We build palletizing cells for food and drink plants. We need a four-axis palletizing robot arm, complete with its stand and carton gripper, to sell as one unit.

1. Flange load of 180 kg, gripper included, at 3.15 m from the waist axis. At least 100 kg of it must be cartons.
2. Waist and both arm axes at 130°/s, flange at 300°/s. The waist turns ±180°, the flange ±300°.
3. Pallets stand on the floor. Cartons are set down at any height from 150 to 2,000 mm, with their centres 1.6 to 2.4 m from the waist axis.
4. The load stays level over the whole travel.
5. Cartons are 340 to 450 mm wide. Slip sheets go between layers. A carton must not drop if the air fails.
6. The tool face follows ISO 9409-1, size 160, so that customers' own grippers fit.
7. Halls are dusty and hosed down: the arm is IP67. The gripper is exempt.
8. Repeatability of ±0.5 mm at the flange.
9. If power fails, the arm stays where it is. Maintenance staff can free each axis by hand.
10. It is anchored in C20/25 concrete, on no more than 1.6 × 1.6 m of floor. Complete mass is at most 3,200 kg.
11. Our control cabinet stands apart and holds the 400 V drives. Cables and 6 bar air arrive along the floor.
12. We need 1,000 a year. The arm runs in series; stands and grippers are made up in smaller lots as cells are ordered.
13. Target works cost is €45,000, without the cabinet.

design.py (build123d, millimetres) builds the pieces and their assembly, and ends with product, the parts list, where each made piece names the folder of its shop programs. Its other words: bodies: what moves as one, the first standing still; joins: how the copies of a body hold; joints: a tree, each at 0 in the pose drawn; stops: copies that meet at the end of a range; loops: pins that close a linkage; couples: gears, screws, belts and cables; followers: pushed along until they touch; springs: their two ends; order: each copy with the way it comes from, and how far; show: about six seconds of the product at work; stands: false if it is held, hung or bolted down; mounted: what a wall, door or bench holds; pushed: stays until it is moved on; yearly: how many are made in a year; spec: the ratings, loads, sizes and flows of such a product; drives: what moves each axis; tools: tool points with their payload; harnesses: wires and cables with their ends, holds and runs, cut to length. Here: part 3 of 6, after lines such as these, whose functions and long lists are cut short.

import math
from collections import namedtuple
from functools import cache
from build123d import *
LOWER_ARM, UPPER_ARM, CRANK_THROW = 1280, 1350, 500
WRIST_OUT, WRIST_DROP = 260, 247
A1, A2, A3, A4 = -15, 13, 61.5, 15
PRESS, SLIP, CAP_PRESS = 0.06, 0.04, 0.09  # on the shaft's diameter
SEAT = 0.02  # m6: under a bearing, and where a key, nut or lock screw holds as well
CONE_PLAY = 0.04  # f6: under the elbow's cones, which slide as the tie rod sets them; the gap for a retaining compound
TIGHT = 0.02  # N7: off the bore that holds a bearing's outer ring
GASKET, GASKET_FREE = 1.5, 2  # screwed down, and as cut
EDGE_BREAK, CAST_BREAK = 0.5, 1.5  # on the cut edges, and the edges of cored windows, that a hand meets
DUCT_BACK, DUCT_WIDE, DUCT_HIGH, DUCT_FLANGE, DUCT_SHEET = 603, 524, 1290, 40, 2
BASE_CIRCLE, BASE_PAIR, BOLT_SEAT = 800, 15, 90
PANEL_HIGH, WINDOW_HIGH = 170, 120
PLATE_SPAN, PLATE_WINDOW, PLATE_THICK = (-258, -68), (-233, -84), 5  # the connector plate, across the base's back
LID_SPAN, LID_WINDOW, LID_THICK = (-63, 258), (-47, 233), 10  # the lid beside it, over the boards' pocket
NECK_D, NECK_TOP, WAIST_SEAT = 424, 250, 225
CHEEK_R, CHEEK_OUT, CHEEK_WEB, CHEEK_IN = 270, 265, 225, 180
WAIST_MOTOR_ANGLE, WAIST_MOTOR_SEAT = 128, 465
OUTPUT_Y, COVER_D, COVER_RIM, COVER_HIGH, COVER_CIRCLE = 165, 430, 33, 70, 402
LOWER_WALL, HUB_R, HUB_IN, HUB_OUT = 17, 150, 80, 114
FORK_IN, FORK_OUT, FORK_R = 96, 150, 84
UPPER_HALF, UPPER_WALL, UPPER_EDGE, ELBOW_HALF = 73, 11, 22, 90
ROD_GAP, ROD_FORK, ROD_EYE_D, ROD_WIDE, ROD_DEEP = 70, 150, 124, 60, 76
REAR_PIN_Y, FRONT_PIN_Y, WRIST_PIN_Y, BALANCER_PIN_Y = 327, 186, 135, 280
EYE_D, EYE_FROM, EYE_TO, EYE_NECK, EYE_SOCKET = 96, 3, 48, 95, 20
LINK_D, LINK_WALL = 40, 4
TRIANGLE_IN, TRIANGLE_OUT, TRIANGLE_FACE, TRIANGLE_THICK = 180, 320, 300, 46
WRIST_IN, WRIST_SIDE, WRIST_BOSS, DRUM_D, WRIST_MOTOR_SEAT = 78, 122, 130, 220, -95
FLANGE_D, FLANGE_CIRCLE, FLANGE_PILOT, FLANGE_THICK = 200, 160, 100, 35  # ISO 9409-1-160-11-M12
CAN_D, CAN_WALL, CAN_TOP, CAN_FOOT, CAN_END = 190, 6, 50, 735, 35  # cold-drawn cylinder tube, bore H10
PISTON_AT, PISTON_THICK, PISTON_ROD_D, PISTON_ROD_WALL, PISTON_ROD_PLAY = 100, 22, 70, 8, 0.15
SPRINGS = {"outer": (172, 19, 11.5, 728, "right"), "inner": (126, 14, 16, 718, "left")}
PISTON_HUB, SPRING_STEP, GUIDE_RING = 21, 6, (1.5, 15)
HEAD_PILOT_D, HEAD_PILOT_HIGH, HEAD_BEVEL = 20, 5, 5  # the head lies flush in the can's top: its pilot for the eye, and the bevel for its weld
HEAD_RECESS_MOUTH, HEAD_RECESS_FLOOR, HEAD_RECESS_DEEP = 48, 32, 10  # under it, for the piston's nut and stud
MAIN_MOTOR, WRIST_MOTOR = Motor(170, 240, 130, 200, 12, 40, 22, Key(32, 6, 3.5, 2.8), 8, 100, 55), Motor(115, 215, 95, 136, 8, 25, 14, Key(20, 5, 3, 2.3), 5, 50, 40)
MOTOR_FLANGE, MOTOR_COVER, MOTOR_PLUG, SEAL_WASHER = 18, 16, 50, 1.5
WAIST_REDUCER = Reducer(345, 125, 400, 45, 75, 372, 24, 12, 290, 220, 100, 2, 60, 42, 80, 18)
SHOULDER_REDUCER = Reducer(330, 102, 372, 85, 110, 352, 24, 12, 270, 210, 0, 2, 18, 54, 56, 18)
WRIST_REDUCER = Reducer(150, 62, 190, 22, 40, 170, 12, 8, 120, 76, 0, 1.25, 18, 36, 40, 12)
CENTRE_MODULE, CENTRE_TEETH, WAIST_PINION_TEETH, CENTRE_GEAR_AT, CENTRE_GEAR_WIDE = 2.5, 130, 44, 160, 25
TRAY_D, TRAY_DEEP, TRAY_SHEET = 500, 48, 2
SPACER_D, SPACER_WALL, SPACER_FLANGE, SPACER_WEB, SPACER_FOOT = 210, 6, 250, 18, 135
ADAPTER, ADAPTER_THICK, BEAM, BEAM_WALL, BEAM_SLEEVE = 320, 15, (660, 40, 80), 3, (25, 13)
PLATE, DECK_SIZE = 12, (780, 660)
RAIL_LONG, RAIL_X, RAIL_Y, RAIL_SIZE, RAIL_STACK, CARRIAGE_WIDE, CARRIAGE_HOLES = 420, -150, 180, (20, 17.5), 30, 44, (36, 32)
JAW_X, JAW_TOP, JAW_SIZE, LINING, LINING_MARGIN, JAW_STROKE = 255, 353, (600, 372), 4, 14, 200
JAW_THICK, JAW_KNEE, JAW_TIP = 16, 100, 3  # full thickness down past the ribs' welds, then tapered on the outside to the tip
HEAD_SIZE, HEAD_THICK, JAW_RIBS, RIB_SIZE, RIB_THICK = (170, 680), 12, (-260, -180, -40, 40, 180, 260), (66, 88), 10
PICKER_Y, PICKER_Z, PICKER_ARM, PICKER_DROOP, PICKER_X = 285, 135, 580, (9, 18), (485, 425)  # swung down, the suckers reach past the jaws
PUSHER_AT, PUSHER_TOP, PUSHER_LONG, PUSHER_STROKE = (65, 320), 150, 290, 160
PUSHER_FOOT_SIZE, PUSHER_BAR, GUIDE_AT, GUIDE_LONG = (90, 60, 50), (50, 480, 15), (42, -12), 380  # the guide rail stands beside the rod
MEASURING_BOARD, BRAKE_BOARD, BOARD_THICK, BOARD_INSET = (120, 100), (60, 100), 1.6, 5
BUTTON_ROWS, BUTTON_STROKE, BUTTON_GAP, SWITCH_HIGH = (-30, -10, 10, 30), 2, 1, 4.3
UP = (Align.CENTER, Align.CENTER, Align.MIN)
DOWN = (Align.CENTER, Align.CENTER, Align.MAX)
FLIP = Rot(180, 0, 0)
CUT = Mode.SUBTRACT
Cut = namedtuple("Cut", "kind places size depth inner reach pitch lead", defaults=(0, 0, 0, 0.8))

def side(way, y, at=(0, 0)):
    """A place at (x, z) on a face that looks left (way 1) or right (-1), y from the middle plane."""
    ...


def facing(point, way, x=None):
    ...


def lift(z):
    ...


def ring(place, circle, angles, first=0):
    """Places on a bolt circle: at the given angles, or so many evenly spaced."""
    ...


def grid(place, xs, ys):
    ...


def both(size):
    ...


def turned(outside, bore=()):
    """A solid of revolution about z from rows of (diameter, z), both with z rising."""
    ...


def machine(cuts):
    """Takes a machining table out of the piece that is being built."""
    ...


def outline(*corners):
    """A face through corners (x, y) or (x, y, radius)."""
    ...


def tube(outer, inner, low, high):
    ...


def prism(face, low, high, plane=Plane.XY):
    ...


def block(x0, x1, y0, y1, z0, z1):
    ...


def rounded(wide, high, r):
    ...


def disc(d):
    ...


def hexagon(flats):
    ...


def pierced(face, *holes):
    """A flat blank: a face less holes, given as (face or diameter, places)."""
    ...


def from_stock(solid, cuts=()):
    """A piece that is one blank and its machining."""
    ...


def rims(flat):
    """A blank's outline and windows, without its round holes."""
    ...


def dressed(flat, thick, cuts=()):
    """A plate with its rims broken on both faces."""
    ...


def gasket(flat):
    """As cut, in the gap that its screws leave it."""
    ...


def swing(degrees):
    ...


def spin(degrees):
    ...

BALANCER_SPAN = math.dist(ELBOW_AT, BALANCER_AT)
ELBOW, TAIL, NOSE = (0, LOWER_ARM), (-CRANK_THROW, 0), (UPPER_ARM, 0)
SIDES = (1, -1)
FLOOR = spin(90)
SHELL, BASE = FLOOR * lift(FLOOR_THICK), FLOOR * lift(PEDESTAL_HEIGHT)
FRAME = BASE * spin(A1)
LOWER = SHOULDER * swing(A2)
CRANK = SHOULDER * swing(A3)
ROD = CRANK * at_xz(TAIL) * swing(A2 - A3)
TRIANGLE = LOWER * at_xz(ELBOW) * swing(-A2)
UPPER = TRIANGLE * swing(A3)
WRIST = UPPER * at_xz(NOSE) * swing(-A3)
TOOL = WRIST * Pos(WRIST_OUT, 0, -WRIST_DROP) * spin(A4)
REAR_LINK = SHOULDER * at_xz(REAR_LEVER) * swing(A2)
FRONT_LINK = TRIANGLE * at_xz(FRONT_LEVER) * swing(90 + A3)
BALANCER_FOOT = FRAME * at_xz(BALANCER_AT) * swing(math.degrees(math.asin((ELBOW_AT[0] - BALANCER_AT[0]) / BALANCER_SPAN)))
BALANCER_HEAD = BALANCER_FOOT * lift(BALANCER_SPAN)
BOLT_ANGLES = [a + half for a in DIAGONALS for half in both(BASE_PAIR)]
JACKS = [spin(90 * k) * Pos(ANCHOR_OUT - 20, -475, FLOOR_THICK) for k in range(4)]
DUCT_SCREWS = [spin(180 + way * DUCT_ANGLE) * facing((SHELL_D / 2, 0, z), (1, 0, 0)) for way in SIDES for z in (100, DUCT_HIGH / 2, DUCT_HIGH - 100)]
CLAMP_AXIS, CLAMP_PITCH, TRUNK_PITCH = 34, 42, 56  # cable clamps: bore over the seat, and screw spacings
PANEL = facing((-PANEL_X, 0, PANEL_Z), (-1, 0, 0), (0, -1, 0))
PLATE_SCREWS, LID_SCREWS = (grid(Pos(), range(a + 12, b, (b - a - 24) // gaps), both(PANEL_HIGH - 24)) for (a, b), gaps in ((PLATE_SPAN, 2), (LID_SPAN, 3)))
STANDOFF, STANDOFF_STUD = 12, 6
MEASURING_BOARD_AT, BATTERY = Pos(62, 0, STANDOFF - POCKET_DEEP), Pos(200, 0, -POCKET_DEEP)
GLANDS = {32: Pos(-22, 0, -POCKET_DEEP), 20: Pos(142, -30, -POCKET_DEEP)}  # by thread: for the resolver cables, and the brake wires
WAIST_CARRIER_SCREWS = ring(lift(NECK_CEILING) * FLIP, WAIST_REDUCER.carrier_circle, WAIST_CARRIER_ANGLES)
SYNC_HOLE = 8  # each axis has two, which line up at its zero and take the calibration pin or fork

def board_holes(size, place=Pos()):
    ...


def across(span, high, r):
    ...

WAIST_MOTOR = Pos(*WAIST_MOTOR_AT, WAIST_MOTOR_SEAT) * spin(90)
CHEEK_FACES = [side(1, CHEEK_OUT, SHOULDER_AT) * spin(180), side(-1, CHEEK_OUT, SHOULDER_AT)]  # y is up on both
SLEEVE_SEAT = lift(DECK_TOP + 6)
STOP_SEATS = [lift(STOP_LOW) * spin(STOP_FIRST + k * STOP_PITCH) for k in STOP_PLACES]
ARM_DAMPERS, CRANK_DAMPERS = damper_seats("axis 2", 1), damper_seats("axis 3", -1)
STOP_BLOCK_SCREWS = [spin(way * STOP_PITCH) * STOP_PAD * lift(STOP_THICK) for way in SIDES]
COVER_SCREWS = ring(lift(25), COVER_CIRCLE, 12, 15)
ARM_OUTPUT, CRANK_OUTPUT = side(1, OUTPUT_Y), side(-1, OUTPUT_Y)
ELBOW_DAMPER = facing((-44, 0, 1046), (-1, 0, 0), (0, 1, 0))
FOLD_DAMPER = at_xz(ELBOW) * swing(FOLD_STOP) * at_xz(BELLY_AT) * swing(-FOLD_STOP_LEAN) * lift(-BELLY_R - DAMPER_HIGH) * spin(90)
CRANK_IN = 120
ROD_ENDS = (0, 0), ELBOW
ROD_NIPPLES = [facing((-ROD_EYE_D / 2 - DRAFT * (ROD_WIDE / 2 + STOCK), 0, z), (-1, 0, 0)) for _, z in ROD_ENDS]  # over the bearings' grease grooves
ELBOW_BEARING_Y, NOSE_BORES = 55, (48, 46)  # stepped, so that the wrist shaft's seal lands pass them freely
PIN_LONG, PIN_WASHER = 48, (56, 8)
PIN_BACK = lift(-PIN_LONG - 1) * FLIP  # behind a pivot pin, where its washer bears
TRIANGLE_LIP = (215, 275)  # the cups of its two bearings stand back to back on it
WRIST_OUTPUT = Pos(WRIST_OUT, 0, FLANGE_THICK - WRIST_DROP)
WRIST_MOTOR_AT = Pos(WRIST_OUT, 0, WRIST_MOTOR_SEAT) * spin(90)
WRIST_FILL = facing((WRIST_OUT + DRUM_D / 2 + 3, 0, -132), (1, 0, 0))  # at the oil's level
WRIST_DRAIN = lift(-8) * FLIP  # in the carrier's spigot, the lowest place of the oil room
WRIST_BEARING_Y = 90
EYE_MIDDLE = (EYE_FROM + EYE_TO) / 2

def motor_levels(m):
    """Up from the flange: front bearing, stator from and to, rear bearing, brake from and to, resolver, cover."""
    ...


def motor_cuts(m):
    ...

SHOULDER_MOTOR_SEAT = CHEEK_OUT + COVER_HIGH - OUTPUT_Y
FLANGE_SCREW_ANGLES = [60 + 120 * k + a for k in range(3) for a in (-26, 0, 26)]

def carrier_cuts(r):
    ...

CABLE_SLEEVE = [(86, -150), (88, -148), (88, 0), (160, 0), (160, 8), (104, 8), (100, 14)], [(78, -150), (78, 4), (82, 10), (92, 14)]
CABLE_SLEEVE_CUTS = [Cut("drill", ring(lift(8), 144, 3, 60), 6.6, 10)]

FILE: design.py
def make_cable_sleeve():
    return from_stock(turned(*CABLE_SLEEVE), CABLE_SLEEVE_CUTS)


TOOL_SCREW_ANGLES = [30 * k for k in range(1, 12)]
TOOL_FLANGE = [(FLANGE_D - 2, 0), (FLANGE_D, 1), (FLANGE_D, FLANGE_THICK - 2), (FLANGE_D - 4, FLANGE_THICK)], [(FLANGE_PILOT + 2, 0), (FLANGE_PILOT, 1), (FLANGE_PILOT, 20), (40, 20), (40, FLANGE_THICK)]
TOOL_FLANGE_CUTS = [
    Cut("tap", ring(FLIP, FLANGE_CIRCLE, TOOL_SCREW_ANGLES), 12, 22),
    Cut("ream", ring(FLIP, FLANGE_CIRCLE, [0]), 12, 14),
    Cut("ream", [facing((FLANGE_D / 2, 0, 25), (1, 0, 0))], SYNC_HOLE, 10),
    Cut("drill", ring(lift(20) * FLIP, WRIST_REDUCER.carrier_circle, FLANGE_SCREW_ANGLES), 11, 16, reach=20),
]


def make_tool_flange():
    return from_stock(turned(*TOOL_FLANGE), TOOL_FLANGE_CUTS)


# ================================================================ pivots

PIVOT_BEARING, ROD_BEARING, CRANK_BEARING, TRIANGLE_BEARING = (35, 72, 23), (50, 90, 23), (100, 150, 24), (55, 90, 23)
ELBOW_BEARING, WRIST_BEARING = (55, 100, 22.75), (35, 72, 18.25)
CONE_SEAT = ELBOW_BEARING[0] - CONE_PLAY
SEATS = [d + SEAT for d in (35, 50, 55, 72, 100)] + [d + PRESS for d in (40, 45, *NOSE_BORES, 60)] + [CONE_SEAT]  # these diameters are ground
CAP_OVER = CAP_PRESS - TIGHT  # a cap shares its bore with a bearing
JOURNAL_D = 65  # outside the fork


def stub(z):
    """What a link's eye turns on: seal land, bearing seat, relief and M35 x 1.5."""
    return [(d, z + h) for d, h in ((45, 0), (45, 13), (43, 14), (35 + SEAT, 14), (35 + SEAT, 35), (32, 35), (32, 38), (35, 38), (35, 47), (33, 48))]


JOURNAL = [(53, 52), (CONE_SEAT, 54), (CONE_SEAT, ELBOW_BEARING_Y + ELBOW_BEARING[2]), (70, ELBOW_BEARING_Y + ELBOW_BEARING[2]), (72 + SEAT, 79), (72 + SEAT, 147), (66, 147), (66, 151), (70, 151), (70, 164), (67, 166), (JOURNAL_D, 166)]
TRIANGLE_SHOULDER, TRIANGLE_NUT_Y, TIE_NUT_Y = TRIANGLE_LIP[0] - TRIANGLE_BEARING[2], TRIANGLE_LIP[1] + TRIANGLE_BEARING[2], 282
WRIST_NUT_Y = WRIST_BEARING_Y + WRIST_BEARING[2]
WRIST_SHAFT_END = [(45 + PRESS, 89), (43, 90), (35 + SEAT, 90), (35 + SEAT, 106), (32, 106), (32, 109), (35, 109), (35, 118), (33, 119)]
WRIST_SHAFT_SEATS = [(45 + PRESS, -76), (NOSE_BORES[1] + PRESS, -73), (NOSE_BORES[1] + PRESS, 36), (NOSE_BORES[0] + PRESS, 39), (NOSE_BORES[0] + PRESS, UPPER_HALF + 2), (56, UPPER_HALF + 2), (56, 79), (45 + PRESS, 79)]
ROD_TUBE = round(BALANCER_SPAN - EYE_NECK - PISTON_AT - PISTON_THICK - 20)
ROD_GROUND, ROD_BORE, CAN_BORE = PISTON_ROD_D - PISTON_ROD_PLAY, PISTON_ROD_D - 2 * PISTON_ROD_WALL, CAN_D - 2 * CAN_WALL
PISTON_UNDER = EYE_NECK + ROD_TUBE + 20  # up from the frame's pivot
SPRING_SEATS = {"outer": (CAN_END, PISTON_HUB), "inner": (CAN_END + SPRING_STEP, PISTON_HUB - SPRING_STEP)}  # on the foot, and under the piston

SPRING_FITTED = {which: round(PISTON_UNDER - BALANCER_SPAN + CAN_FOOT + head - foot, 2) for which, (foot, head) in SPRING_SEATS.items()}
OUTER_SPIGOT, INNER_SPIGOT = (outside - 2 * wire - 2 for outside, wire, *_ in SPRINGS.values())
FOOT_TOP, RING_AT, PISTON_TOP = CAN_END + SPRING_STEP + 10, PISTON_HUB + 4, PISTON_HUB + 24
PISTON_D, RING_SEAT = CAN_BORE - 1.1, CAN_BORE - 2 * GUIDE_RING[0]
PISTON_RIM = [(PISTON_D, PISTON_HUB), (PISTON_D, RING_AT), (RING_SEAT, RING_AT), (RING_SEAT, RING_AT + GUIDE_RING[1] + 0.2), (PISTON_D, RING_AT + GUIDE_RING[1] + 0.2), (PISTON_D, PISTON_TOP - 1), (PISTON_D - 2, PISTON_TOP)]


def rod_washer(land):
    """Tight on the shaft, so that it neither turns with the seal nor lets water by."""
    low, high = ROD_BEARING[2] / 2, ROD_GAP / 2 - 0.1
    return [(land - 2, low), (land, low + 2), (land, high - 4), (land + 24, high - 4), (land + 24, high)], [(51.6, low), (50, low + 0.8), (50, high - 0.8), (51.6, high)]


# Turned pieces: the outside, and the bore if there is one, as rows of (diameter, z).
TURNED = {
    "Pivot pin": ([(38, -PIN_LONG), (40 + PRESS, 2 - PIN_LONG), (40 + PRESS, 0), (58, 0), (58, 2.5), (45, 2.5), *stub(0)[1:]], ()),
    "Pin washer": ([(PIN_WASHER[0], 0), (PIN_WASHER[0], PIN_WASHER[1] - 1), (PIN_WASHER[0] - 2, PIN_WASHER[1])], [(11, 0), (11, PIN_WASHER[1] - 5.7), (22.4, PIN_WASHER[1])]),
    "Pivot cap": ([(70, 37), (72 + CAP_OVER, 39), (72 + CAP_OVER, EYE_TO + 0.3), (82, EYE_TO + 0.3), (82, 51), (80, 52), (60, 52), (56, 58)], [(64, 37), (64, 48), (48, 53)]),
    "Left journal": ([*JOURNAL, (JOURNAL_D, BALANCER_PIN_Y - 2), (JOURNAL_D - 4, BALANCER_PIN_Y), *stub(BALANCER_PIN_Y)], ()),
    "Right journal": ([*JOURNAL, (JOURNAL_D, TRIANGLE_SHOULDER - 2), (JOURNAL_D - 1.6, TRIANGLE_SHOULDER), (55 + SEAT, TRIANGLE_SHOULDER), (55 + SEAT, 295), (51, 295), (51, 299), (55, 299), (55, 310), (52, 312)], [(21, 52), (21, TIE_NUT_Y), (43, TIE_NUT_Y), (43, 312)]),
    "Nut cover": ([(114, FORK_OUT + 1), (114, 176), (110, 178)], [(96, FORK_OUT + 1), (96, 167), (JOURNAL_D + 2, 167), (JOURNAL_D - CAP_PRESS, 169), (JOURNAL_D - CAP_PRESS, 178)]),
    "Elbow cap": ([(88, TRIANGLE_NUT_Y), (90 + CAP_OVER, TRIANGLE_NUT_Y + 2), (90 + CAP_OVER, TRIANGLE_OUT + 0.3), (104, TRIANGLE_OUT + 0.3), (104, 325), (100, 327)], [(81, TRIANGLE_NUT_Y), (81, 319)]),
    "Wrist shaft": ([(d, -z) for d, z in (WRIST_SHAFT_SEATS + WRIST_SHAFT_END)[::-1]] + WRIST_SHAFT_END, ()),
    "Wrist cap": ([(70, -9), (72 + CAP_OVER, -7), (72 + CAP_OVER, 0), (88, 0), (88, 5), (84, 7)], [(62, -9), (62, 2)]),
    "Rod shaft": ([(48, -ROD_FORK), (50 + SEAT, 3 - ROD_FORK), (50 + SEAT, -28.5), (47, -28.5), (47, -17.5), (50 + SEAT, -17.5), (50 + SEAT, 0), (62, 0), (62, 3), (60, 4)], ()),  # grooved for its lock screw
    "Thrust washer": rod_washer(60),
    "Cover washer": rod_washer(70),
    "Crank journal": ([(58, -34), (60 + PRESS, -31), (60 + PRESS, 0), (112, 0), (112, CRANK_IN - HUB_OUT), (100 + SEAT, CRANK_IN - HUB_OUT), (100 + SEAT, 29), (97, 31)], [(25, -34), (25, 31)]),
    "Balancer head": ([(CAN_BORE - 0.4, -20), (CAN_BORE - 0.4, -HEAD_BEVEL), (CAN_BORE - 0.4 - 2 * HEAD_BEVEL, 0), (HEAD_PILOT_D, 0), (HEAD_PILOT_D, HEAD_PILOT_HIGH - 1), (HEAD_PILOT_D - 2, HEAD_PILOT_HIGH)],
                      [(HEAD_RECESS_MOUTH, -20), (HEAD_RECESS_FLOOR, HEAD_RECESS_DEEP - 20)]),
    "Balancer foot": ([(CAN_BORE - 0.3 - 2 * EDGE_BREAK, 0), (CAN_BORE - 0.3, EDGE_BREAK), (CAN_BORE - 0.3, CAN_END - 2), (CAN_BORE - 4, CAN_END), (OUTER_SPIGOT, CAN_END), (OUTER_SPIGOT, CAN_END + SPRING_STEP),
                       (INNER_SPIGOT, CAN_END + SPRING_STEP), (INNER_SPIGOT, FOOT_TOP - 1), (INNER_SPIGOT - 2, FOOT_TOP)], [(80, 0), (80, FOOT_TOP)]),
    "Spring guide": ([(78, -15), (80.1, -13), (80.1, 0), (94, 0), (94, 232), (86, 240)], [(72, -15), (72, 240)]),  # it keeps the slender inner spring from bowing into the outer one
    "Piston": ([(INNER_SPIGOT - 4, 0), (INNER_SPIGOT, 2), (INNER_SPIGOT, PISTON_HUB - SPRING_STEP), (OUTER_SPIGOT, PISTON_HUB - SPRING_STEP), (OUTER_SPIGOT, PISTON_HUB), *PISTON_RIM],
               [(24.2, 0), (24.2, PISTON_THICK), (56, PISTON_THICK), (56, PISTON_TOP)]),
    "Piston rod foot": ([(LINK_D - 3, -19), (LINK_D, -17), (LINK_D, 0), (PISTON_ROD_D - 4, 0), (ROD_GROUND, 2), (ROD_GROUND, 10), (ROD_BORE - 0.3, 10), (ROD_BORE - 0.3, 33), (ROD_BORE - 4, 35)], ()),
    "Piston rod head": ([(ROD_BORE - 4, -35), (ROD_BORE - 0.3, -33), (ROD_BORE - 0.3, -10), (ROD_GROUND, -10), (ROD_GROUND, 0), (24, 0), (24, 52), (20, 54)], ()),
}
END_TAPS = {  # for the tie rod, a puller, the pin's screw, a grease plug
    "Left journal": [Cut("tap", [lift(52) * FLIP], 20, 40)],
    "Rod shaft": [Cut("tap", [lift(4)], 20, 35)],
    "Pivot pin": [Cut("tap", [lift(-PIN_LONG) * FLIP], 10, 24)],
    "Pivot cap": [Cut("tap", [lift(58)], 6, 8)],
}
MALE_THREADS = {  # diameter, pitch, from, to
    "Pivot pin": [(35, 1.5, 48, 37)],
    "Left journal": [(35, 1.5, BALANCER_PIN_Y + 48, BALANCER_PIN_Y + 37), (70, 2, 166, 150)],
    "Right journal": [(55, 2, 312, 298), (70, 2, 166, 150)],
    "Wrist shaft": [(35, 1.5, 119, 108), (35, 1.5, -119, -108)],
    "Piston rod head": [(24, 3, 54, 16)],
}
CAN_PINS = [spin(30 + 60 * k) * facing((CAN_D / 2, 0, CAN_END / 2), (1, 0, 0)) for k in range(6)]
CAN_NIPPLE = facing((CAN_D / 2, 0, CAN_FOOT - CAN_TOP - 25), (1, 0, 0))
JACK_HOLES = grid(Pos(), both(132), [0])  # two long M12 in place of their plugs push the piston out, and hold it while the unit is fitted or taken off
CAN_CUTS = [Cut("ream", CAN_PINS, 10, 10), Cut("tap", [CAN_NIPPLE], 6, 9)]
CROSS_HOLES = {"Balancer foot": [Cut("ream", [p * lift(-CAN_WALL) for p in CAN_PINS], 10, 25)], "Balancer head": [Cut("tap", JACK_HOLES, 12, 24)]}


def make_turned(name):
    with BuildPart() as piece:
        add(turned(*TURNED[name]))
        machine(END_TAPS.get(name, []) + CROSS_HOLES.get(name, []))
    return piece.part


def link_tube_length(centres):
    return centres - 2 * (EYE_NECK - EYE_SOCKET)


def make_link_tube(centres):
    return tube(LINK_D, LINK_D - 2 * LINK_WALL, 0, link_tube_length(centres))


def make_balancer_can():
    with BuildPart() as can:
        add(tube(CAN_D, CAN_BORE, 0, CAN_FOOT - CAN_TOP))
        chamfer(can.edges().filter_by(GeomType.CIRCLE), EDGE_BREAK)
        machine(CAN_CUTS)
    return can.part


def make_piston_rod():
    return tube(ROD_GROUND, ROD_BORE, 0, ROD_TUBE)


def make_spring(which):
    outside, wire, *_ = SPRINGS[which]
    return tube(outside, outside - 2 * wire, 0, SPRING_FITTED[which])


# ================================================================ connector plate, boards and cable clamps

PLATE_FACE, LID_FACE = GASKET + PLATE_THICK, GASKET + LID_THICK
INLETS = [Pos(x, 0, PLATE_FACE) for x in (-143, -205)]  # motor power, tool signals
INLET_FLANGE, INLET_BODY, INLET_INSERT, INLET_HOLES, INLET_HIGH, PLUG_HIGH = (43, 113), (43, 93), (34, 84), (32, 103), 28, 76  # size 16 B
PLUG_MOUTH = INLET_HIGH + PLUG_HIGH + 18
DRAIN_OUTLET, AIR_INLET = (Pos(-100, y, PLATE_FACE) for y in (35, -28))
INLET_SCREWS = [q for p in INLETS for q in grid(p, *map(both, INLET_HOLES))]
DATA_SOCKET, BRAKE_BOARD_AT = Pos(135, 38, LID_FACE), Pos(197, 0, GASKET - STANDOFF) * swing(180)
BUTTONS = [Pos(BRAKE_BOARD_AT.position.X, y, LID_FACE) for y in BUTTON_ROWS]
STANDOFFS = [p * lift(-STANDOFF) for p in board_holes(MEASURING_BOARD, MEASURING_BOARD_AT) + board_holes(BRAKE_BOARD, BRAKE_BOARD_AT)]
PLATE_CUTS = [Cut("tap", INLET_SCREWS, 4, PLATE_THICK + 2), Cut("tap", [DRAIN_OUTLET, AIR_INLET], 20, PLATE_THICK + 2, pitch=1)]
LID_CUTS = [
    Cut("drill", [p * lift(LID_FACE) for p in LID_SCREWS], 6.6, LID_THICK + 2),
    Cut("tap", STANDOFFS[4:], 3, STANDOFF_STUD + 1),  # blind
    Cut("tap", BUTTONS, 12, LID_THICK + 2, pitch=0.75),
    Cut("tap", [DATA_SOCKET], 20, LID_THICK + 2, pitch=1),
]
PANEL_GASKETS = {"Plate gasket": (PLATE_SPAN, PLATE_WINDOW, PLATE_SCREWS), "Lid gasket": (LID_SPAN, LID_WINDOW, LID_SCREWS)}


def connector_plate_flat():
    return pierced(across(PLATE_SPAN, PANEL_HIGH, 8), (6.6, PLATE_SCREWS), (rounded(INLET_INSERT[0] + 2, INLET_INSERT[1] + 2, 3), INLETS))


def make_connector_plate():
    return from_stock(prism(connector_plate_flat(), GASKET, PLATE_FACE), PLATE_CUTS)


def lid_flat():
    return across(LID_SPAN, PANEL_HIGH, 8)


def make_service_lid():
    return from_stock(prism(lid_flat(), GASKET, LID_FACE), LID_CUTS)


def panel_gasket_flat(span, window, holes):
    return pierced(across(span, PANEL_HIGH, 8), (6.6, holes), (across(window, WINDOW_HIGH, 12), [Pos()]))


def make_panel_gasket(name):
    return gasket(panel_gasket_flat(*PANEL_GASKETS[name]))


def make_gland(d, bundle):
    """Split, so that it closes round cables that have their plugs on."""
    with BuildPart() as gland:
        add(turned([(d, -12), (d, 0), (d + 2, 0), (d + 2, 16), (d - 4, 20)]))
        extrude(hexagon(d + 4), 6)
        Hole(bundle / 2)
    return gland.part


def make_board(size):
    with BuildPart() as board:
        Box(*size, BOARD_THICK, align=UP)
        with Locations(*board_holes(size)):
            Hole(1.6)
    return board.part


def make_standoff():
    with BuildPart() as post:
        extrude(hexagon(5.5), STANDOFF)
        Cylinder(1.5, STANDOFF_STUD, align=DOWN)
        add(tube(3, 0, 4, STANDOFF), mode=CUT)
    return post.part


def make_inlet():
    with BuildPart() as inlet:
        extrude(rounded(*INLET_FLANGE, 4), 4)
        extrude(rounded(*INLET_BODY, 5), INLET_HIGH)
        extrude(rounded(*INLET_INSERT, 3), -20)
        with Locations(*grid(Pos(), *map(both, INLET_HOLES))):
            Hole(2.25)
        add(prism(rounded(*INLET_INSERT, 3), 16, INLET_HIGH), mode=CUT)
    return inlet.part


def make_hood():
    with BuildPart() as hood:
        extrude(rounded(*INLET_BODY, 5), PLUG_HIGH)
        fillet(hood.edges().group_by(Axis.Z)[-1], 4)
        extrude(rounded(INLET_INSERT[0] + SLIP, INLET_INSERT[1] + SLIP, 3), -12)
        add(prism(hexagon(32), PLUG_HIGH, PLUG_MOUTH - INLET_HIGH))
    return hood.part


def make_bulkhead(out, bore=0):
    """A round socket or hose coupling, M20 x 1, with a sealing ring under its collar."""
    with BuildPart() as socket:
        add(turned([(20, -18), (20, 6), (24, 6), (24, out)], [(bore, -18), (bore, out)] if bore else ()))
        add(prism(pierced(hexagon(27), (20, [Pos()])), 0, 6))
    return socket.part


def make_button():
    return turned([(12, -5), (12, 0), (17, 0), (17, 3), (12, 4)], [(4.1, -5), (4.1, -BUTTON_STROKE), (9.1, -BUTTON_STROKE), (9.1, 2), (7.1, 2), (7.1, 4)])


def make_plunger():
    """It closes the switch on the board just past half its stroke; its silicone stem takes up the rest."""
    tip = SWITCH_HIGH + BUTTON_GAP - STANDOFF - LID_THICK
    return turned([(4, tip), (4, 0), (9, 0), (9, 2), (7, 2), (7, 8), (6, 9)])


def make_battery():
    with BuildPart() as battery:
        extrude(rounded(38, 60, 6), 22)
        extrude(rounded(20, 88, 5), 3)
        with Locations(*grid(Pos(), [0], both(76))):
            Hole(2.25)
    return battery.part


TRUNK_BUNDLE, ARM_BUNDLE = 35, 19


def make_cable_clamp(bundle, pitch, hole, foot_hole=0):
    """Two shells round a rubber insert, after DIN 3015. Screws from below pass a wider hole in the lower shell, and draw the upper one down."""
    with BuildPart() as clamp:
        Box(30, pitch + 2 * hole + 2, clamp_high(bundle), align=UP)
        add(tube(bundle, 0, -20, 20).moved(lift(CLAMP_AXIS) * swing(90)), mode=CUT)
        with Locations(*grid(Pos(), [0], both(pitch))):
            Hole(hole / 2)
            if foot_hole:
                Cylinder(foot_hole / 2, CLAMP_AXIS, align=UP, mode=CUT)
    return clamp.part


def clamp_high(bundle):
    return CLAMP_AXIS + bundle // 2 + 6


# ================================================================ gripper

GRIP = TOOL * spin(180)
DECK_Z = SPACER_FOOT + ADAPTER_THICK + BEAM[2]  # its top, under the flange
RAIL_Z = DECK_Z + PLATE
HEAD_Z = JAW_TOP - HEAD_THICK
CYLINDER_Z, CYLINDER_FACE, CYLINDER_HOLES, LUG_X = 291, 36, 72, -225
BRACKET, BRACKET_PITCH, HANGER = (25, 130, 96), 108, (20, CARRIAGE_WIDE, 120)
BRACKET_FACE = facing((BRACKET[0] / 2, 0, RAIL_Z + BRACKET[2] - CYLINDER_Z), (1, 0, 0))
ROD_NUT_SEAT = facing((6, 0, HEAD_Z - CYLINDER_Z), (-1, 0, 0))  # in the jaw's lug
CARRIAGE_X = (-50, 50)  # from the jaw
TRAY_OUTLET, TRAY_TIE = spin(203) * Pos(135, 0), spin(235) * Pos(122, 0)
SPACER_SCREWS = ring(Pos(), 230, 8, 22.5)
BEAM_PITCH = ADAPTER - BEAM[1]
FRAME_SCREWS = grid(Pos(), both(BEAM_PITCH), both(BEAM_PITCH))
RAIL_HOLES, GUIDE_HOLES, RAIL_WEB = [60 * k for k in range(-3, 4)], [10 + 30 * k - GUIDE_LONG / 2 for k in range(13)], 9
RAILS = [Pos(RAIL_X, way * RAIL_Y, -RAIL_Z) * FLIP for way in SIDES]
GUIDE_RAIL = facing((*GUIDE_AT, GUIDE_LONG / 2), (1, 0, 0), (0, 0, 1))  # let into the pusher's foot; it takes the bar's moment off the piston rod
HANGER_AT = Pos(*PUSHER_AT) * Pos(GUIDE_AT[0] + RAIL_STACK + HANGER[0] / 2, GUIDE_AT[1], -RAIL_Z - HANGER[2])
HANGER_FACE, HANGER_SCREWS = facing((HANGER[0] / 2, 0, 32), (1, 0, 0), (0, 0, 1)), grid(lift(HANGER[2]), [0], both(24))
RISER_HOLES = [x + dx for x in CARRIAGE_X for dx in both(CARRIAGE_HOLES[0])], both(CARRIAGE_HOLES[1])
RISER, POST = (160, CARRIAGE_WIDE, HEAD_Z - RAIL_Z - RAIL_STACK), (160, CARRIAGE_WIDE, HEAD_Z - RAIL_Z)
JAWS = [spin(a) * Pos(-JAW_X, 0, -JAW_TOP) for a in (0, 180)]  # moving, fixed
POST_SCREWS = [q for way in SIDES for q in grid(JAWS[1] * Pos(0, way * RAIL_Y), RISER_HOLES[0][::3], RISER_HOLES[1])]
SWING_UNITS = [Pos(290, way * PICKER_Y, -DECK_Z) for way in SIDES]
SHAFT_BEARINGS = [Pos(-290, way * PICKER_Y, -DECK_Z) for way in SIDES]
VALVES, EJECTORS = Pos(250, 0, -DECK_Z), [spin(a) * Pos(365, 0, -DECK_Z) for a in (0, 180)]
VALVE_ROW, VALVE_TOP, MODULE_TOP = range(-19, 77, 19), 95, 70
INPUT_SOCKETS, BUS_SOCKET = grid(lift(MODULE_TOP + 4), range(-30, 31, 20), (-58, -42)), Pos(-30, -75, MODULE_TOP + 4)
PUSHER_BLOCK = Pos(PUSHER_AT[0], PUSHER_AT[1] - 27 - 30, -DECK_Z)
UNIT_FEET = grid(FLIP, [0], both(56))  # each unit on the deck stands on two M6, the valve terminal on four
UNIT_SCREWS = [unit * foot for unit in [*SWING_UNITS, *SHAFT_BEARINGS, VALVES * spin(90) * Pos(60, 0), VALVES * spin(90) * Pos(-60, 0), PUSHER_BLOCK * spin(90)] for foot in UNIT_FEET] + [q for p in EJECTORS for q in grid(p * FLIP, [0], both(110))]
BRACKET_SCREWS = grid(Pos(CYLINDER_FACE - BRACKET[0] / 2, 0, -DECK_Z), [0], both(BRACKET_PITCH))
SPACER_BORE = SPACER_D - 2 * SPACER_WALL
SPACER = (
    [(SPACER_FLANGE - 2, -SPACER_FOOT), (SPACER_FLANGE, 1 - SPACER_FOOT), (SPACER_FLANGE, SPACER_WEB - SPACER_FOOT), (SPACER_D + 4, SPACER_WEB - SPACER_FOOT), (SPACER_D + 4, -TRAY_DEEP - TRAY_SHEET),
     (SPACER_D, -TRAY_DEEP - TRAY_SHEET), (SPACER_D, -1), (SPACER_D - 2, 0), (FLANGE_PILOT - SLIP, 0), (FLANGE_PILOT - SLIP, 5), (FLANGE_PILOT - 2, 6)],
    [(SPACER_BORE, -SPACER_FOOT), (SPACER_BORE, -SPACER_WEB), (80, -SPACER_WEB), (80, 6)],
)
SPACER_CUTS = [
    Cut("drill", ring(Pos(), FLANGE_CIRCLE, TOOL_SCREW_ANGLES), 13.5, SPACER_WEB + 2),
    Cut("ream", ring(Pos(), FLANGE_CIRCLE, [0]), 12.1, SPACER_WEB + 2),
    Cut("tap", [p * lift(-SPACER_FOOT) * FLIP for p in SPACER_SCREWS], 10, SPACER_WEB + 3),
]
ADAPTER_CUTS = [Cut("tap", [p * lift(ADAPTER_THICK) for p in FRAME_SCREWS], 12, ADAPTER_THICK + 4)]
BEAM_CUTS = [Cut("drill", grid(lift(BEAM[2] / 2), both(BEAM_PITCH), [0]), BEAM_SLEEVE[0], BEAM[2] + 2)]


def through_deck(places):
    return [Pos(p.position.X, p.position.Y, PLATE) for p in places]


GRIPPER_DECK_CUTS = [
    Cut("tap", through_deck(POST_SCREWS), 6, PLATE + 3),
    Cut("tap", through_deck([rail * Pos(x, 0) for rail in RAILS for x in RAIL_HOLES]), 5, PLATE + 3),
    Cut("drill", through_deck(UNIT_SCREWS), 6.6, PLATE + 2),
    Cut("drill", through_deck([HANGER_AT * p for p in HANGER_SCREWS]), 9, PLATE + 2),
]


def tray_flat():
    """The floor of the pan in which the tool's hose and cable roll round axis 4."""
    return pierced(disc(TRAY_D), (SPACER_D + 0.4, [Pos()]), (rounded(30, 84, 14).moved(TRAY_OUTLET), [Pos()]), (6, grid(TRAY_TIE, both(16), [0])))


def make_tray():
    with BuildPart() as tray:
        add(prism(tray_flat(), 0, TRAY_SHEET))
        chamfer([edge for wire in rims(tray.faces().sort_by(Axis.Z)[0]) for edge in wire.edges()], EDGE_BREAK)
    return tray.part


def make_tray_rim():
    with BuildPart() as rim:
        add(tube(TRAY_D, TRAY_D - 2 * TRAY_SHEET, 0, TRAY_DEEP))
        chamfer(rim.edges().group_by(Axis.Z)[-1], EDGE_BREAK)
    return rim.part


def make_spacer():
    return from_stock(turned(*SPACER), SPACER_CUTS)


def adapter_flat():
    return pierced(rounded(ADAPTER, ADAPTER, 10), (SPACER_BORE, [Pos()]), (11, SPACER_SCREWS))


def make_adapter_plate():
    return dressed(adapter_flat(), ADAPTER_THICK, ADAPTER_CUTS)


def make_gripper_beam():
    """The two keep the deck straight against the clamp's moment; sleeves, welded in and dressed flush, take the screws' force."""
    long, wide, high = BEAM
    with BuildPart() as bar:
        Box(long, wide, high)
        Box(long, wide - 2 * BEAM_WALL, high - 2 * BEAM_WALL, mode=CUT)
        machine(BEAM_CUTS)
    return bar.part


RIB_GRIP = 0.08  # the soft ribs of a tube insert fold in the bore, and are drawn so much over it


def make_beam_cap():
    _, wide, high = BEAM
    with BuildPart() as cap:
        extrude(rounded(high, wide, 1.5), 3)
        chamfer(cap.edges().group_by(Axis.Z)[-1], 1)
        add(prism(rounded(high - 2 * BEAM_WALL + RIB_GRIP, wide - 2 * BEAM_WALL + RIB_GRIP, 3), -12, 0))
        add(prism(rounded(high - 2 * BEAM_WALL - 4, wide - 2 * BEAM_WALL - 4, 1), -12, 0), mode=CUT)
    return cap.part


def make_beam_sleeve():
    return tube(*BEAM_SLEEVE, 0, BEAM[2])


DECK_WINDOWS = [(-335, -15, -108, 108), (62, 195, -108, 108), (-260, 5, 212, 305), (-260, 225, -305, -212)]  # x from and to, y from and to


def window(x0, x1, y0, y1, r=15):
    return rounded(x1 - x0, y1 - y0, r), [Pos((x0 + x1) / 2, (y0 + y1) / 2)]


def gripper_deck_flat():
    x, y = PUSHER_AT
    return pierced(rounded(*DECK_SIZE, 15), (13.5, FRAME_SCREWS), (11, BRACKET_SCREWS), window(x - 33, x + 65, y - 29, y + 35, 4), *[window(*sizes) for sizes in DECK_WINDOWS])


def make_gripper_deck():
    return dressed(gripper_deck_flat(), PLATE, GRIPPER_DECK_CUTS)


def rail_section(play):
    edge, high = RAIL_SIZE[0] / 2, RAIL_SIZE[1]
    half = [(edge, -play), (edge, 8), (edge - 2.5, 10), (edge - 2.5, 12), (edge, 14), (edge, high + play)]
    return outline(*[(y + play, z) for y, z in half], *[(-y - play, z) for y, z in half[::-1]])


def make_rail(long, holes):
    with BuildPart() as rail:
        add(prism(rail_section(0), *both(long), Plane.YZ))
        with Locations(*grid(lift(RAIL_SIZE[1]), holes, [0])):
            CounterBoreHole(3, 4.75, RAIL_SIZE[1] - RAIL_WEB)
    return rail.part


def carriage_holes(place):
    return grid(place, *map(both, CARRIAGE_HOLES))


CARRIAGE_CUTS = [Cut("tap", carriage_holes(lift(RAIL_STACK)), 5, 11)]


def make_carriage():
    with BuildPart() as carriage:
        add([block(-25, 25, *both(CARRIAGE_WIDE), 4.6, RAIL_STACK), block(-38, 38, *both(CARRIAGE_WIDE - 2), 4.6, RAIL_STACK - 2)])
        add(prism(rail_section(0.15), -50, 50, Plane.YZ), mode=CUT)
        machine(CARRIAGE_CUTS)
    return carriage.part


BAR_OFFSET, BAR_PITCH = 210, 44
# Blocks sawn from flat bar: length, width, height, and their holes.
BLOCKS = {
    "Jaw riser": (RISER, [
        Cut("drill", [q for p in (FLIP, lift(RISER[2])) for q in grid(p, *RISER_HOLES)], 5.5, RISER[2] / 2 + 1),
        Cut("recess", [side(1, RISER[1] / 2, (0, RISER[2] / 2))], 48, RISER[1] + 0.5),
    ]),
    "Jaw post": (POST, [
        Cut("drill", [q for p in (FLIP, lift(POST[2])) for q in grid(p, RISER_HOLES[0][::3], RISER_HOLES[1])], 6.6, POST[2] / 2 + 1),
        Cut("recess", [side(1, POST[1] / 2, (0, POST[2] / 2))], 76, POST[1] + 0.5),
    ]),
    "Jaw lug": ((30, 70, 80), [  # the rod finds its own place in the hole before its nut is drawn up
        Cut("tap", grid(FLIP, [0], both(44)), 10, 22),
        Cut("recess", [ROD_NUT_SEAT * lift(21)], 44, 21),
        Cut("drill", [ROD_NUT_SEAT], 21, 11, reach=21),
    ]),
    "Cylinder bracket": (BRACKET, [
        Cut("tap", grid(lift(BRACKET[2]), [0], both(BRACKET_PITCH)), 10, 26),
        Cut("recess", [BRACKET_FACE], 45.2, BRACKET[0] + 0.5),
        Cut("drill", grid(BRACKET_FACE, both(CYLINDER_HOLES), both(CYLINDER_HOLES)), 11, BRACKET[0] + 0.5),
    ]),
    "Pusher block": ((80, 60, 70), [Cut("tap", [spin(90) * p for p in UNIT_FEET], 6, 15), Cut("tap", grid(facing((0, 30, 40), (0, 1, 0), (1, 0, 0)), both(66), both(30)), 6, 14)]),
    "Pusher foot": (PUSHER_FOOT_SIZE, [
        Cut("tap", [lift(PUSHER_FOOT_SIZE[2])], 12, 26, pitch=1.25),
        Cut("tap", grid(FLIP, [0], both(BAR_PITCH)), 6, 17),
        Cut("pad", [GUIDE_RAIL * Pos((PUSHER_FOOT_SIZE[2] - GUIDE_LONG) / 2, 0)], (PUSHER_FOOT_SIZE[2] + 20, RAIL_SIZE[0] + 0.2), PUSHER_FOOT_SIZE[0] / 2 - GUIDE_AT[0], 6),
        Cut("tap", grid(GUIDE_RAIL, GUIDE_HOLES[:2], [0]), 5, 13, reach=3),
    ]),
    "Pusher bar": (PUSHER_BAR, [Cut("drill", grid(Pos(0, BAR_OFFSET, PUSHER_BAR[2]), [0], both(BAR_PITCH)), 6.6, PUSHER_BAR[2] + 1)]),
    "Guide hanger": (HANGER, [Cut("tap", HANGER_SCREWS, 8, 20), Cut("drill", carriage_holes(HANGER_FACE), 5.5, HANGER[0] + 1)]),
    "Picker hub": ((30, 40, 80), [
        Cut("bore", [facing((15, 0, 20), (1, 0, 0))], 20.1, 31),
        Cut("bore", [lift(80)], 16.1, 24),
        Cut("drill", [lift(80)], 8, 36),
        Cut("tap", [facing((15, 0, 46), (1, 0, 0))], 10, 10, pitch=1),
        Cut("tap", [FLIP], 8, 13),
    ]),
}


def pusher_bar_flat():
    return Face.make_rect(*PUSHER_BAR[:2])


def make_pusher_bar():
    return dressed(pusher_bar_flat(), PUSHER_BAR[2], BLOCKS["Pusher bar"][1])


def make_block(name):
    with BuildPart() as piece:
        Box(*BLOCKS[name][0], align=UP)
        machine(BLOCKS[name][1])
    return piece.part


JAW_HEAD_CUTS = [Cut("drill", [q for way in SIDES for q in grid(Pos(0, way * RAIL_Y, HEAD_THICK), *RISER_HOLES)], 6.4, HEAD_THICK + 2)]
HEAD_WINDOWS = [(16, 70, *sorted((way * y0, way * y1))) for way in SIDES for y0, y1 in ((60, 140), (220, 320))]


def jaw_head_flat():
    return pierced(rounded(*HEAD_SIZE, 8), (11, grid(Pos(JAW_X + LUG_X, 0), [0], both(44))), *[window(*sizes) for sizes in HEAD_WINDOWS])


def make_jaw_head():
    return dressed(jaw_head_flat(), HEAD_THICK, JAW_HEAD_CUTS)


def jaw_flat(margin=0):
    wide, high = JAW_SIZE
    return outline((-wide / 2, -high, 5), (wide / 2, -high, 5), (wide / 2, -margin), (-wide / 2, -margin))


JAW_SLOPE = math.degrees(math.atan2(JAW_THICK - JAW_TIP, JAW_SIZE[1] - JAW_KNEE))
JAW_TAPER = Pos(0, -JAW_KNEE) * Rot(-JAW_SLOPE, 0, 0) * FLIP  # on the tapered face, at its upper end


def make_jaw_plate():
    with BuildPart() as plate:
        add(prism(jaw_flat(), 0, JAW_THICK))
        split(bisect_by=Plane(JAW_TAPER), keep=Keep.BOTTOM)
        knee = plate.edges().sort_by_distance(JAW_TAPER.position)[0]
        chamfer([edge for edge in plate.edges() - plate.edges().filter_by(Axis.Z) if edge != knee], EDGE_BREAK)
    return plate.part


def make_jaw_lining():
    return from_stock(prism(jaw_flat(LINING_MARGIN), 0, LINING))


def jaw_rib_flat():
    wide, high = RIB_SIZE
    return outline((0, -8), (-8, 0), (-wide, 0), (-wide, -8), (-8, -high), (0, -high))


def make_jaw_rib():
    return from_stock(prism(jaw_rib_flat(), 0, RIB_THICK))


CLAMP_SWITCHES = [facing((28, -45, z), (0, -1, 0), (0, 0, way)) for z, way in ((-70, -1), (-260, 1))]  # open, and shut on nothing
CHECK_VALVE, CHECK_VALVE_THREAD = facing((0, -47, -22), (0, -1, 0), (0, 0, -1)), (16.66, 1.337)  # G3/8
PUSHER_SWITCH = facing((-25, 13, -205), (-1, 0, 0), (0, 0, -1))  # up
SWING_SWITCHES = [side(-way, 45, (0, 115)) * spin(180) for way in SIDES]  # up
CYLINDER_CUTS = [Cut("tap", grid(Pos(), both(CYLINDER_HOLES), both(CYLINDER_HOLES)), 10, 17), Cut("tap", CLAMP_SWITCHES, 3, 6), Cut("tap", [CHECK_VALVE], CHECK_VALVE_THREAD[0], 12, pitch=CHECK_VALVE_THREAD[1])]
PUSHER_CUTS = [Cut("tap", [PUSHER_SWITCH], 3, 6)]
CYLINDER_LONG, CYLINDER_OUT = 128 + JAW_STROKE, 46


def make_cylinder(square, bore, rod, length, stroke, cuts, collar=0):
    cap = (length - stroke - 40) / 2
    with BuildPart() as body:
        extrude(rounded(square - 4, square - 4, 10), -length)
        add([prism(rounded(square, square, 5), z, z + cap) for z in (-cap, -length)])
        if collar:
            Cylinder(collar / 2, 34, align=UP)
        else:
            add(prism(pierced(rounded(80, 50, 4), (6.6, grid(Pos(), both(66), both(30)))), square / 2 - 8, square / 2, Plane.XZ).moved(lift(40 - length)))
        add([tube(bore, 0, cap - length, -cap), tube(rod + 0.1, 0, -cap, 40)], mode=CUT)
        machine(cuts)
    return body.part

def make_cylinder_rod(bore, rod, length, stroke, out, screw):
    """Drawn in; out: from the cylinder's face to the rod's shoulder."""
    back = (length - stroke - 40) / 2 - length
    return turned([(bore - 0.1, back), (bore - 0.1, back + 40), (rod, back + 40), (rod, out), (screw, out), (screw, out + 2 * screw)])


def make_check_valve():
    """Screwed straight into the clamp's closing port, it keeps the grip when the air fails or a hose bursts."""
    with BuildPart() as valve:
        Cylinder(CHECK_VALVE_THREAD[0] / 2, 9, align=DOWN)
        extrude(hexagon(22), 6)
        add(prism(rounded(30, 30, 3), 6, 44))
    return valve.part


def make_position_switch():
    with BuildPart() as switch:
        add(block(-6, 24, -5, 5, 0, 7))
        Hole(1.6)
    return switch.part


UNIT_CUTS = [Cut("tap", UNIT_FEET, 6, 15)]
SWING_UNIT_CUTS = [*UNIT_CUTS, Cut("tap", SWING_SWITCHES, 3, 6)]
VALVE_CUTS = [Cut("tap", [spin(90) * Pos(x, 0) * p for x in both(120) for p in UNIT_FEET], 6, 15)]
EJECTOR_CUTS = [Cut("tap", grid(FLIP, [0], both(110)), 6, 15)]
SWING_HUB_CUTS = [Cut("tap", [facing((-20, 0, z), (-1, 0, 0)) for z in both(124)], 8, 12)]
PICKER_AXIS = lift(DECK_Z - PICKER_Z) * swing(90)


def make_swing_unit():
    with BuildPart() as body:
        Box(110, 90, DECK_Z - PICKER_Z + 40, align=UP)
        chamfer(body.edges().filter_by(Axis.X).group_by(Axis.Z)[-1], 8)
        add([tube(40.1, 0, -60, 60).moved(PICKER_AXIS), tube(60.2, 0, -20.1, 20.1).moved(PICKER_AXIS)], mode=CUT)
        machine(SWING_UNIT_CUTS)
    return body.part


def make_swing_hub():
    return from_stock(turned([(40, -68), (40, -20), (60, -20), (60, 20), (40, 20), (40, 68)], [(20 + SLIP, -68), (20 + SLIP, 68)]), SWING_HUB_CUTS)


def make_shaft_bearing():
    high = DECK_Z - PICKER_Z
    with BuildPart() as bearing:
        add(prism(outline((-38, 0), (38, 0), (38, 22), (24, high + 24, 18), (-24, high + 24, 18), (-38, 22)), -14, 14, Plane.YZ))
        add(tube(20.1, 0, -20, 20).moved(PICKER_AXIS), mode=CUT)
        machine(UNIT_CUTS)
    return bearing.part


PICKER_SHAFT, SHAFT_OVER = (20, 3), 15  # tube and wall; its end past the arm


def make_picker_shaft(reach):
    d, wall = PICKER_SHAFT
    return tube(d, d - 2 * wall, *both(2 * (reach + SHAFT_OVER)))


def make_shaft_plug():
    d, wall = PICKER_SHAFT
    bore = d - 2 * wall
    return turned([(bore - 1, -12), (bore + RIB_GRIP, -10), (bore + RIB_GRIP, 0), (d, 0), (d, 2), (d - 2, 3)])


def make_picker_arm():
    return from_stock(tube(*PICKER_TUBE[:2], 0, PICKER_TUBE[2]), PICKER_ARM_CUTS)


PICKER_TUBE = 16, 10.2, PICKER_ARM - 56
PICKER_ARM_CUTS = [Cut("tap", [lift(PICKER_TUBE[2])], 12, 16)]


def make_suction_cup():
    bellows = [(26, 12), (46, 20), (30, 27), (48, 34), (32, 41), (52, 52)]
    return turned([(12, -12), (12, 0), (20, 0), (20, 12), *bellows], [(6, -12), (6, 15), *[(d - 6, z) for d, z in bellows[1:]]])


def make_hose_fitting():
    with BuildPart() as fitting:
        add(turned([(10, -7), (10, 0), (13, 0), (13, 20)]))
        extrude(hexagon(14), 6)
        Hole(2.5)
    return fitting.part


def make_valve_terminal():
    with BuildPart() as terminal:
        Box(90, 170, 40, align=UP)
        add([block(-42, 42, y - 8.5, y + 8.5, 40, VALVE_TOP) for y in VALVE_ROW])
        add(block(-42, 42, -84, -31, 40, MODULE_TOP))  # bus node, with its inputs
        with Locations(*INPUT_SOCKETS, BUS_SOCKET):
            Cylinder(5, 4, align=DOWN)
        machine(VALVE_CUTS)
    return terminal.part


def make_ejector():
    with BuildPart() as ejector:
        extrude(rounded(36, 130, 5), 60)
        add(turned([(24, 60), (24, 100), (18, 104)]))  # silencer
        machine(EJECTOR_CUTS)
    return ejector.part


# ================================================================ where the copies stand


def on(body, places, z=0):
    return [body * place * lift(z) for place in places]


def each(places, *offsets):
    return [place * offset for place in places for offset in offsets]


def copies(places, piece):
    return [place * piece for place in places]


WAIST_CARRIER, WAIST_CASE = BASE * lift(WAIST_SEAT), FRAME * lift(WAIST_SEAT)
GEAR_COVERS = on(FRAME, CHEEK_FACES)
SHOULDER_CASES = each(GEAR_COVERS, lift(OUTPUT_Y - CHEEK_OUT))
SHOULDER_CARRIERS = [LOWER * ARM_OUTPUT, CRANK * CRANK_OUTPUT]
SEAL_WASHERS = each(SHOULDER_CARRIERS, *carrier_cuts(SHOULDER_REDUCER)[0].places)  # these screws lead out of the oil
WRIST_CASE, WRIST_CARRIER = WRIST * WRIST_OUTPUT, TOOL * lift(FLANGE_THICK)
MAIN_MOTORS = [FRAME * WAIST_MOTOR, *each(GEAR_COVERS, lift(COVER_HIGH))]
WAIST_PHASE = 90 + WAIST_MOTOR_ANGLE + ((A1 + WAIST_MOTOR_ANGLE) * CENTRE_TEETH + 180) / WAIST_PINION_TEETH  # a gap meets a tooth
MAIN_ROTORS = [MAIN_MOTORS[0] * spin(WAIST_PHASE), *each(SHOULDER_CARRIERS, lift(SHOULDER_MOTOR_SEAT))]
SMALL_MOTOR, SMALL_ROTOR = WRIST * WRIST_MOTOR_AT, TOOL * lift(WRIST_DROP + WRIST_MOTOR_SEAT)
MAIN_END, SMALL_END = motor_levels(MAIN_MOTOR)[-1], motor_levels(WRIST_MOTOR)[-1]
PIVOTS = [  # z along the pin, y along the link
    REAR_LINK * side(-1, REAR_PIN_Y), REAR_LINK * side(-1, REAR_PIN_Y, ELBOW) * spin(180),
    FRONT_LINK * side(1, -FRONT_PIN_Y) * spin(180), FRONT_LINK * side(-1, WRIST_PIN_Y, (0, UPPER_ARM)) * spin(180),
    BALANCER_FOOT * side(1, BALANCER_PIN_Y) * spin(180), BALANCER_HEAD * side(1, BALANCER_PIN_Y),
]
ROD_PIVOTS = [ROD * side(1, 0, end) for end in ROD_ENDS]
ROD_FORKS = [CRANK, UPPER]
ELBOW_ENDS = [TRIANGLE * side(way, 0) for way in SIDES]  # left, right
WRIST_ENDS = [WRIST * side(way, 0) for way in SIDES]
CAN, PISTON_ROD = (place * Pos(0, BALANCER_PIN_Y + EYE_MIDDLE) for place in (BALANCER_HEAD, BALANCER_FOOT))
PLATE_AT = BASE * PANEL
GLAND_SEATS = {d: PLATE_AT * place for d, place in GLANDS.items()}
CYLINDER = GRIP * facing((CYLINDER_FACE, 0, -CYLINDER_Z), (-1, 0, 0), (0, 0, 1))
PUSHER = GRIP * Pos(*PUSHER_AT, -PUSHER_TOP - PUSHER_LONG) * swing(180)
PUSHER_FOOT = GRIP * Pos(*PUSHER_AT, -PUSHER_TOP - PUSHER_LONG - 15 - PUSHER_FOOT_SIZE[2])
PICKERS = [GRIP * Pos(0, way * PICKER_Y, -PICKER_Z) * Rot(way * (90 + droop), 0, 0) for way, droop in zip(SIDES, PICKER_DROOP)]  # z along the arms
PICKER_HUBS = [picker * spin(a) * Pos(x, 0, -20) for picker, x in zip(PICKERS, PICKER_X) for a in (0, 180)]
SHAFT_ENDS = [picker * swing(90 * way) * lift(x + SHAFT_OVER) for picker, x in zip(PICKERS, PICKER_X) for way in SIDES]
BEAMS = grid(GRIP * lift(BEAM[2] / 2 - DECK_Z), [0], both(BEAM_PITCH))
HOSE_FITTINGS = each(PICKER_HUBS, facing((15, 0, 46), (1, 0, 0)))
SWITCHES = [*on(CYLINDER, CLAMP_SWITCHES), PUSHER * PUSHER_SWITCH, *[GRIP * unit * place for unit, place in zip(SWING_UNITS, SWING_SWITCHES)]]
DAMPERS = on(LOWER, [*ARM_DAMPERS, ELBOW_DAMPER]) + on(CRANK, CRANK_DAMPERS) + [LOWER * FOLD_DAMPER]
PIN_WASHERS = each(PIVOTS[1:4], PIN_BACK)  # the pins that sit in aluminium are drawn onto their collars
TRIANGLE_BEARINGS = on(ELBOW_ENDS[1], [lift(TRIANGLE_LIP[0]) * FLIP, lift(TRIANGLE_LIP[1])])
NIPPLES = [*on(ROD, ROD_NIPPLES), CAN * lift(-CAN_FOOT) * CAN_NIPPLE]
WRIST_PLUGS = [WRIST * WRIST_FILL, WRIST_CARRIER * WRIST_DRAIN]


def case_screws(case, r):
    return ring(case * (lift(r.top) if r is SHOULDER_REDUCER else lift(r.seat) * FLIP), r.case_circle, r.case_screws)


SCREWS = {  # socket screws are class 12.9, hexagon bolts 8.8; all that move with the arm go in with thread lock
    "Levelling screw": ("ISO4017 M20x40", on(FLOOR, JACKS, 20)),
    "Duct screw": ("ISO4762 M6x12", on(SHELL, DUCT_SCREWS, DUCT_SHEET)),
    "Base bolt": ("ISO4017 M24x130", ring(BASE * lift(BOLT_SEAT + 4), BASE_CIRCLE, BOLT_ANGLES)),
    "Waist carrier screw": ("ISO4762 M16x60", on(BASE, WAIST_CARRIER_SCREWS)),
    "Waist case screw": ("ISO4762 M12x50", case_screws(WAIST_CASE, WAIST_REDUCER)),
    "Sleeve screw": ("ISO4762 M6x20", on(FRAME * SLEEVE_SEAT, CABLE_SLEEVE_CUTS[0].places, 1.6)),
    "Stop block screw": ("ISO4762 M12x55", each(on(FRAME, STOP_SEATS), *STOP_BLOCK_SCREWS)),
    "Shoulder case screw": ("ISO4762 M12x45", [q for case in SHOULDER_CASES for q in case_screws(case, SHOULDER_REDUCER)]),
    "Shoulder carrier screw": ("ISO4762 M16x140", each(SEAL_WASHERS, lift(SEAL_WASHER))),
    "Gear cover screw": ("ISO4762 M10x40", each(GEAR_COVERS, *COVER_SCREWS)),
    "Motor screw": ("ISO4762 M12x35", each(MAIN_MOTORS, *motor_cuts(MAIN_MOTOR)[2].places)),
    "Wrist motor screw": ("ISO4762 M8x35", on(SMALL_MOTOR, motor_cuts(WRIST_MOTOR)[2].places)),
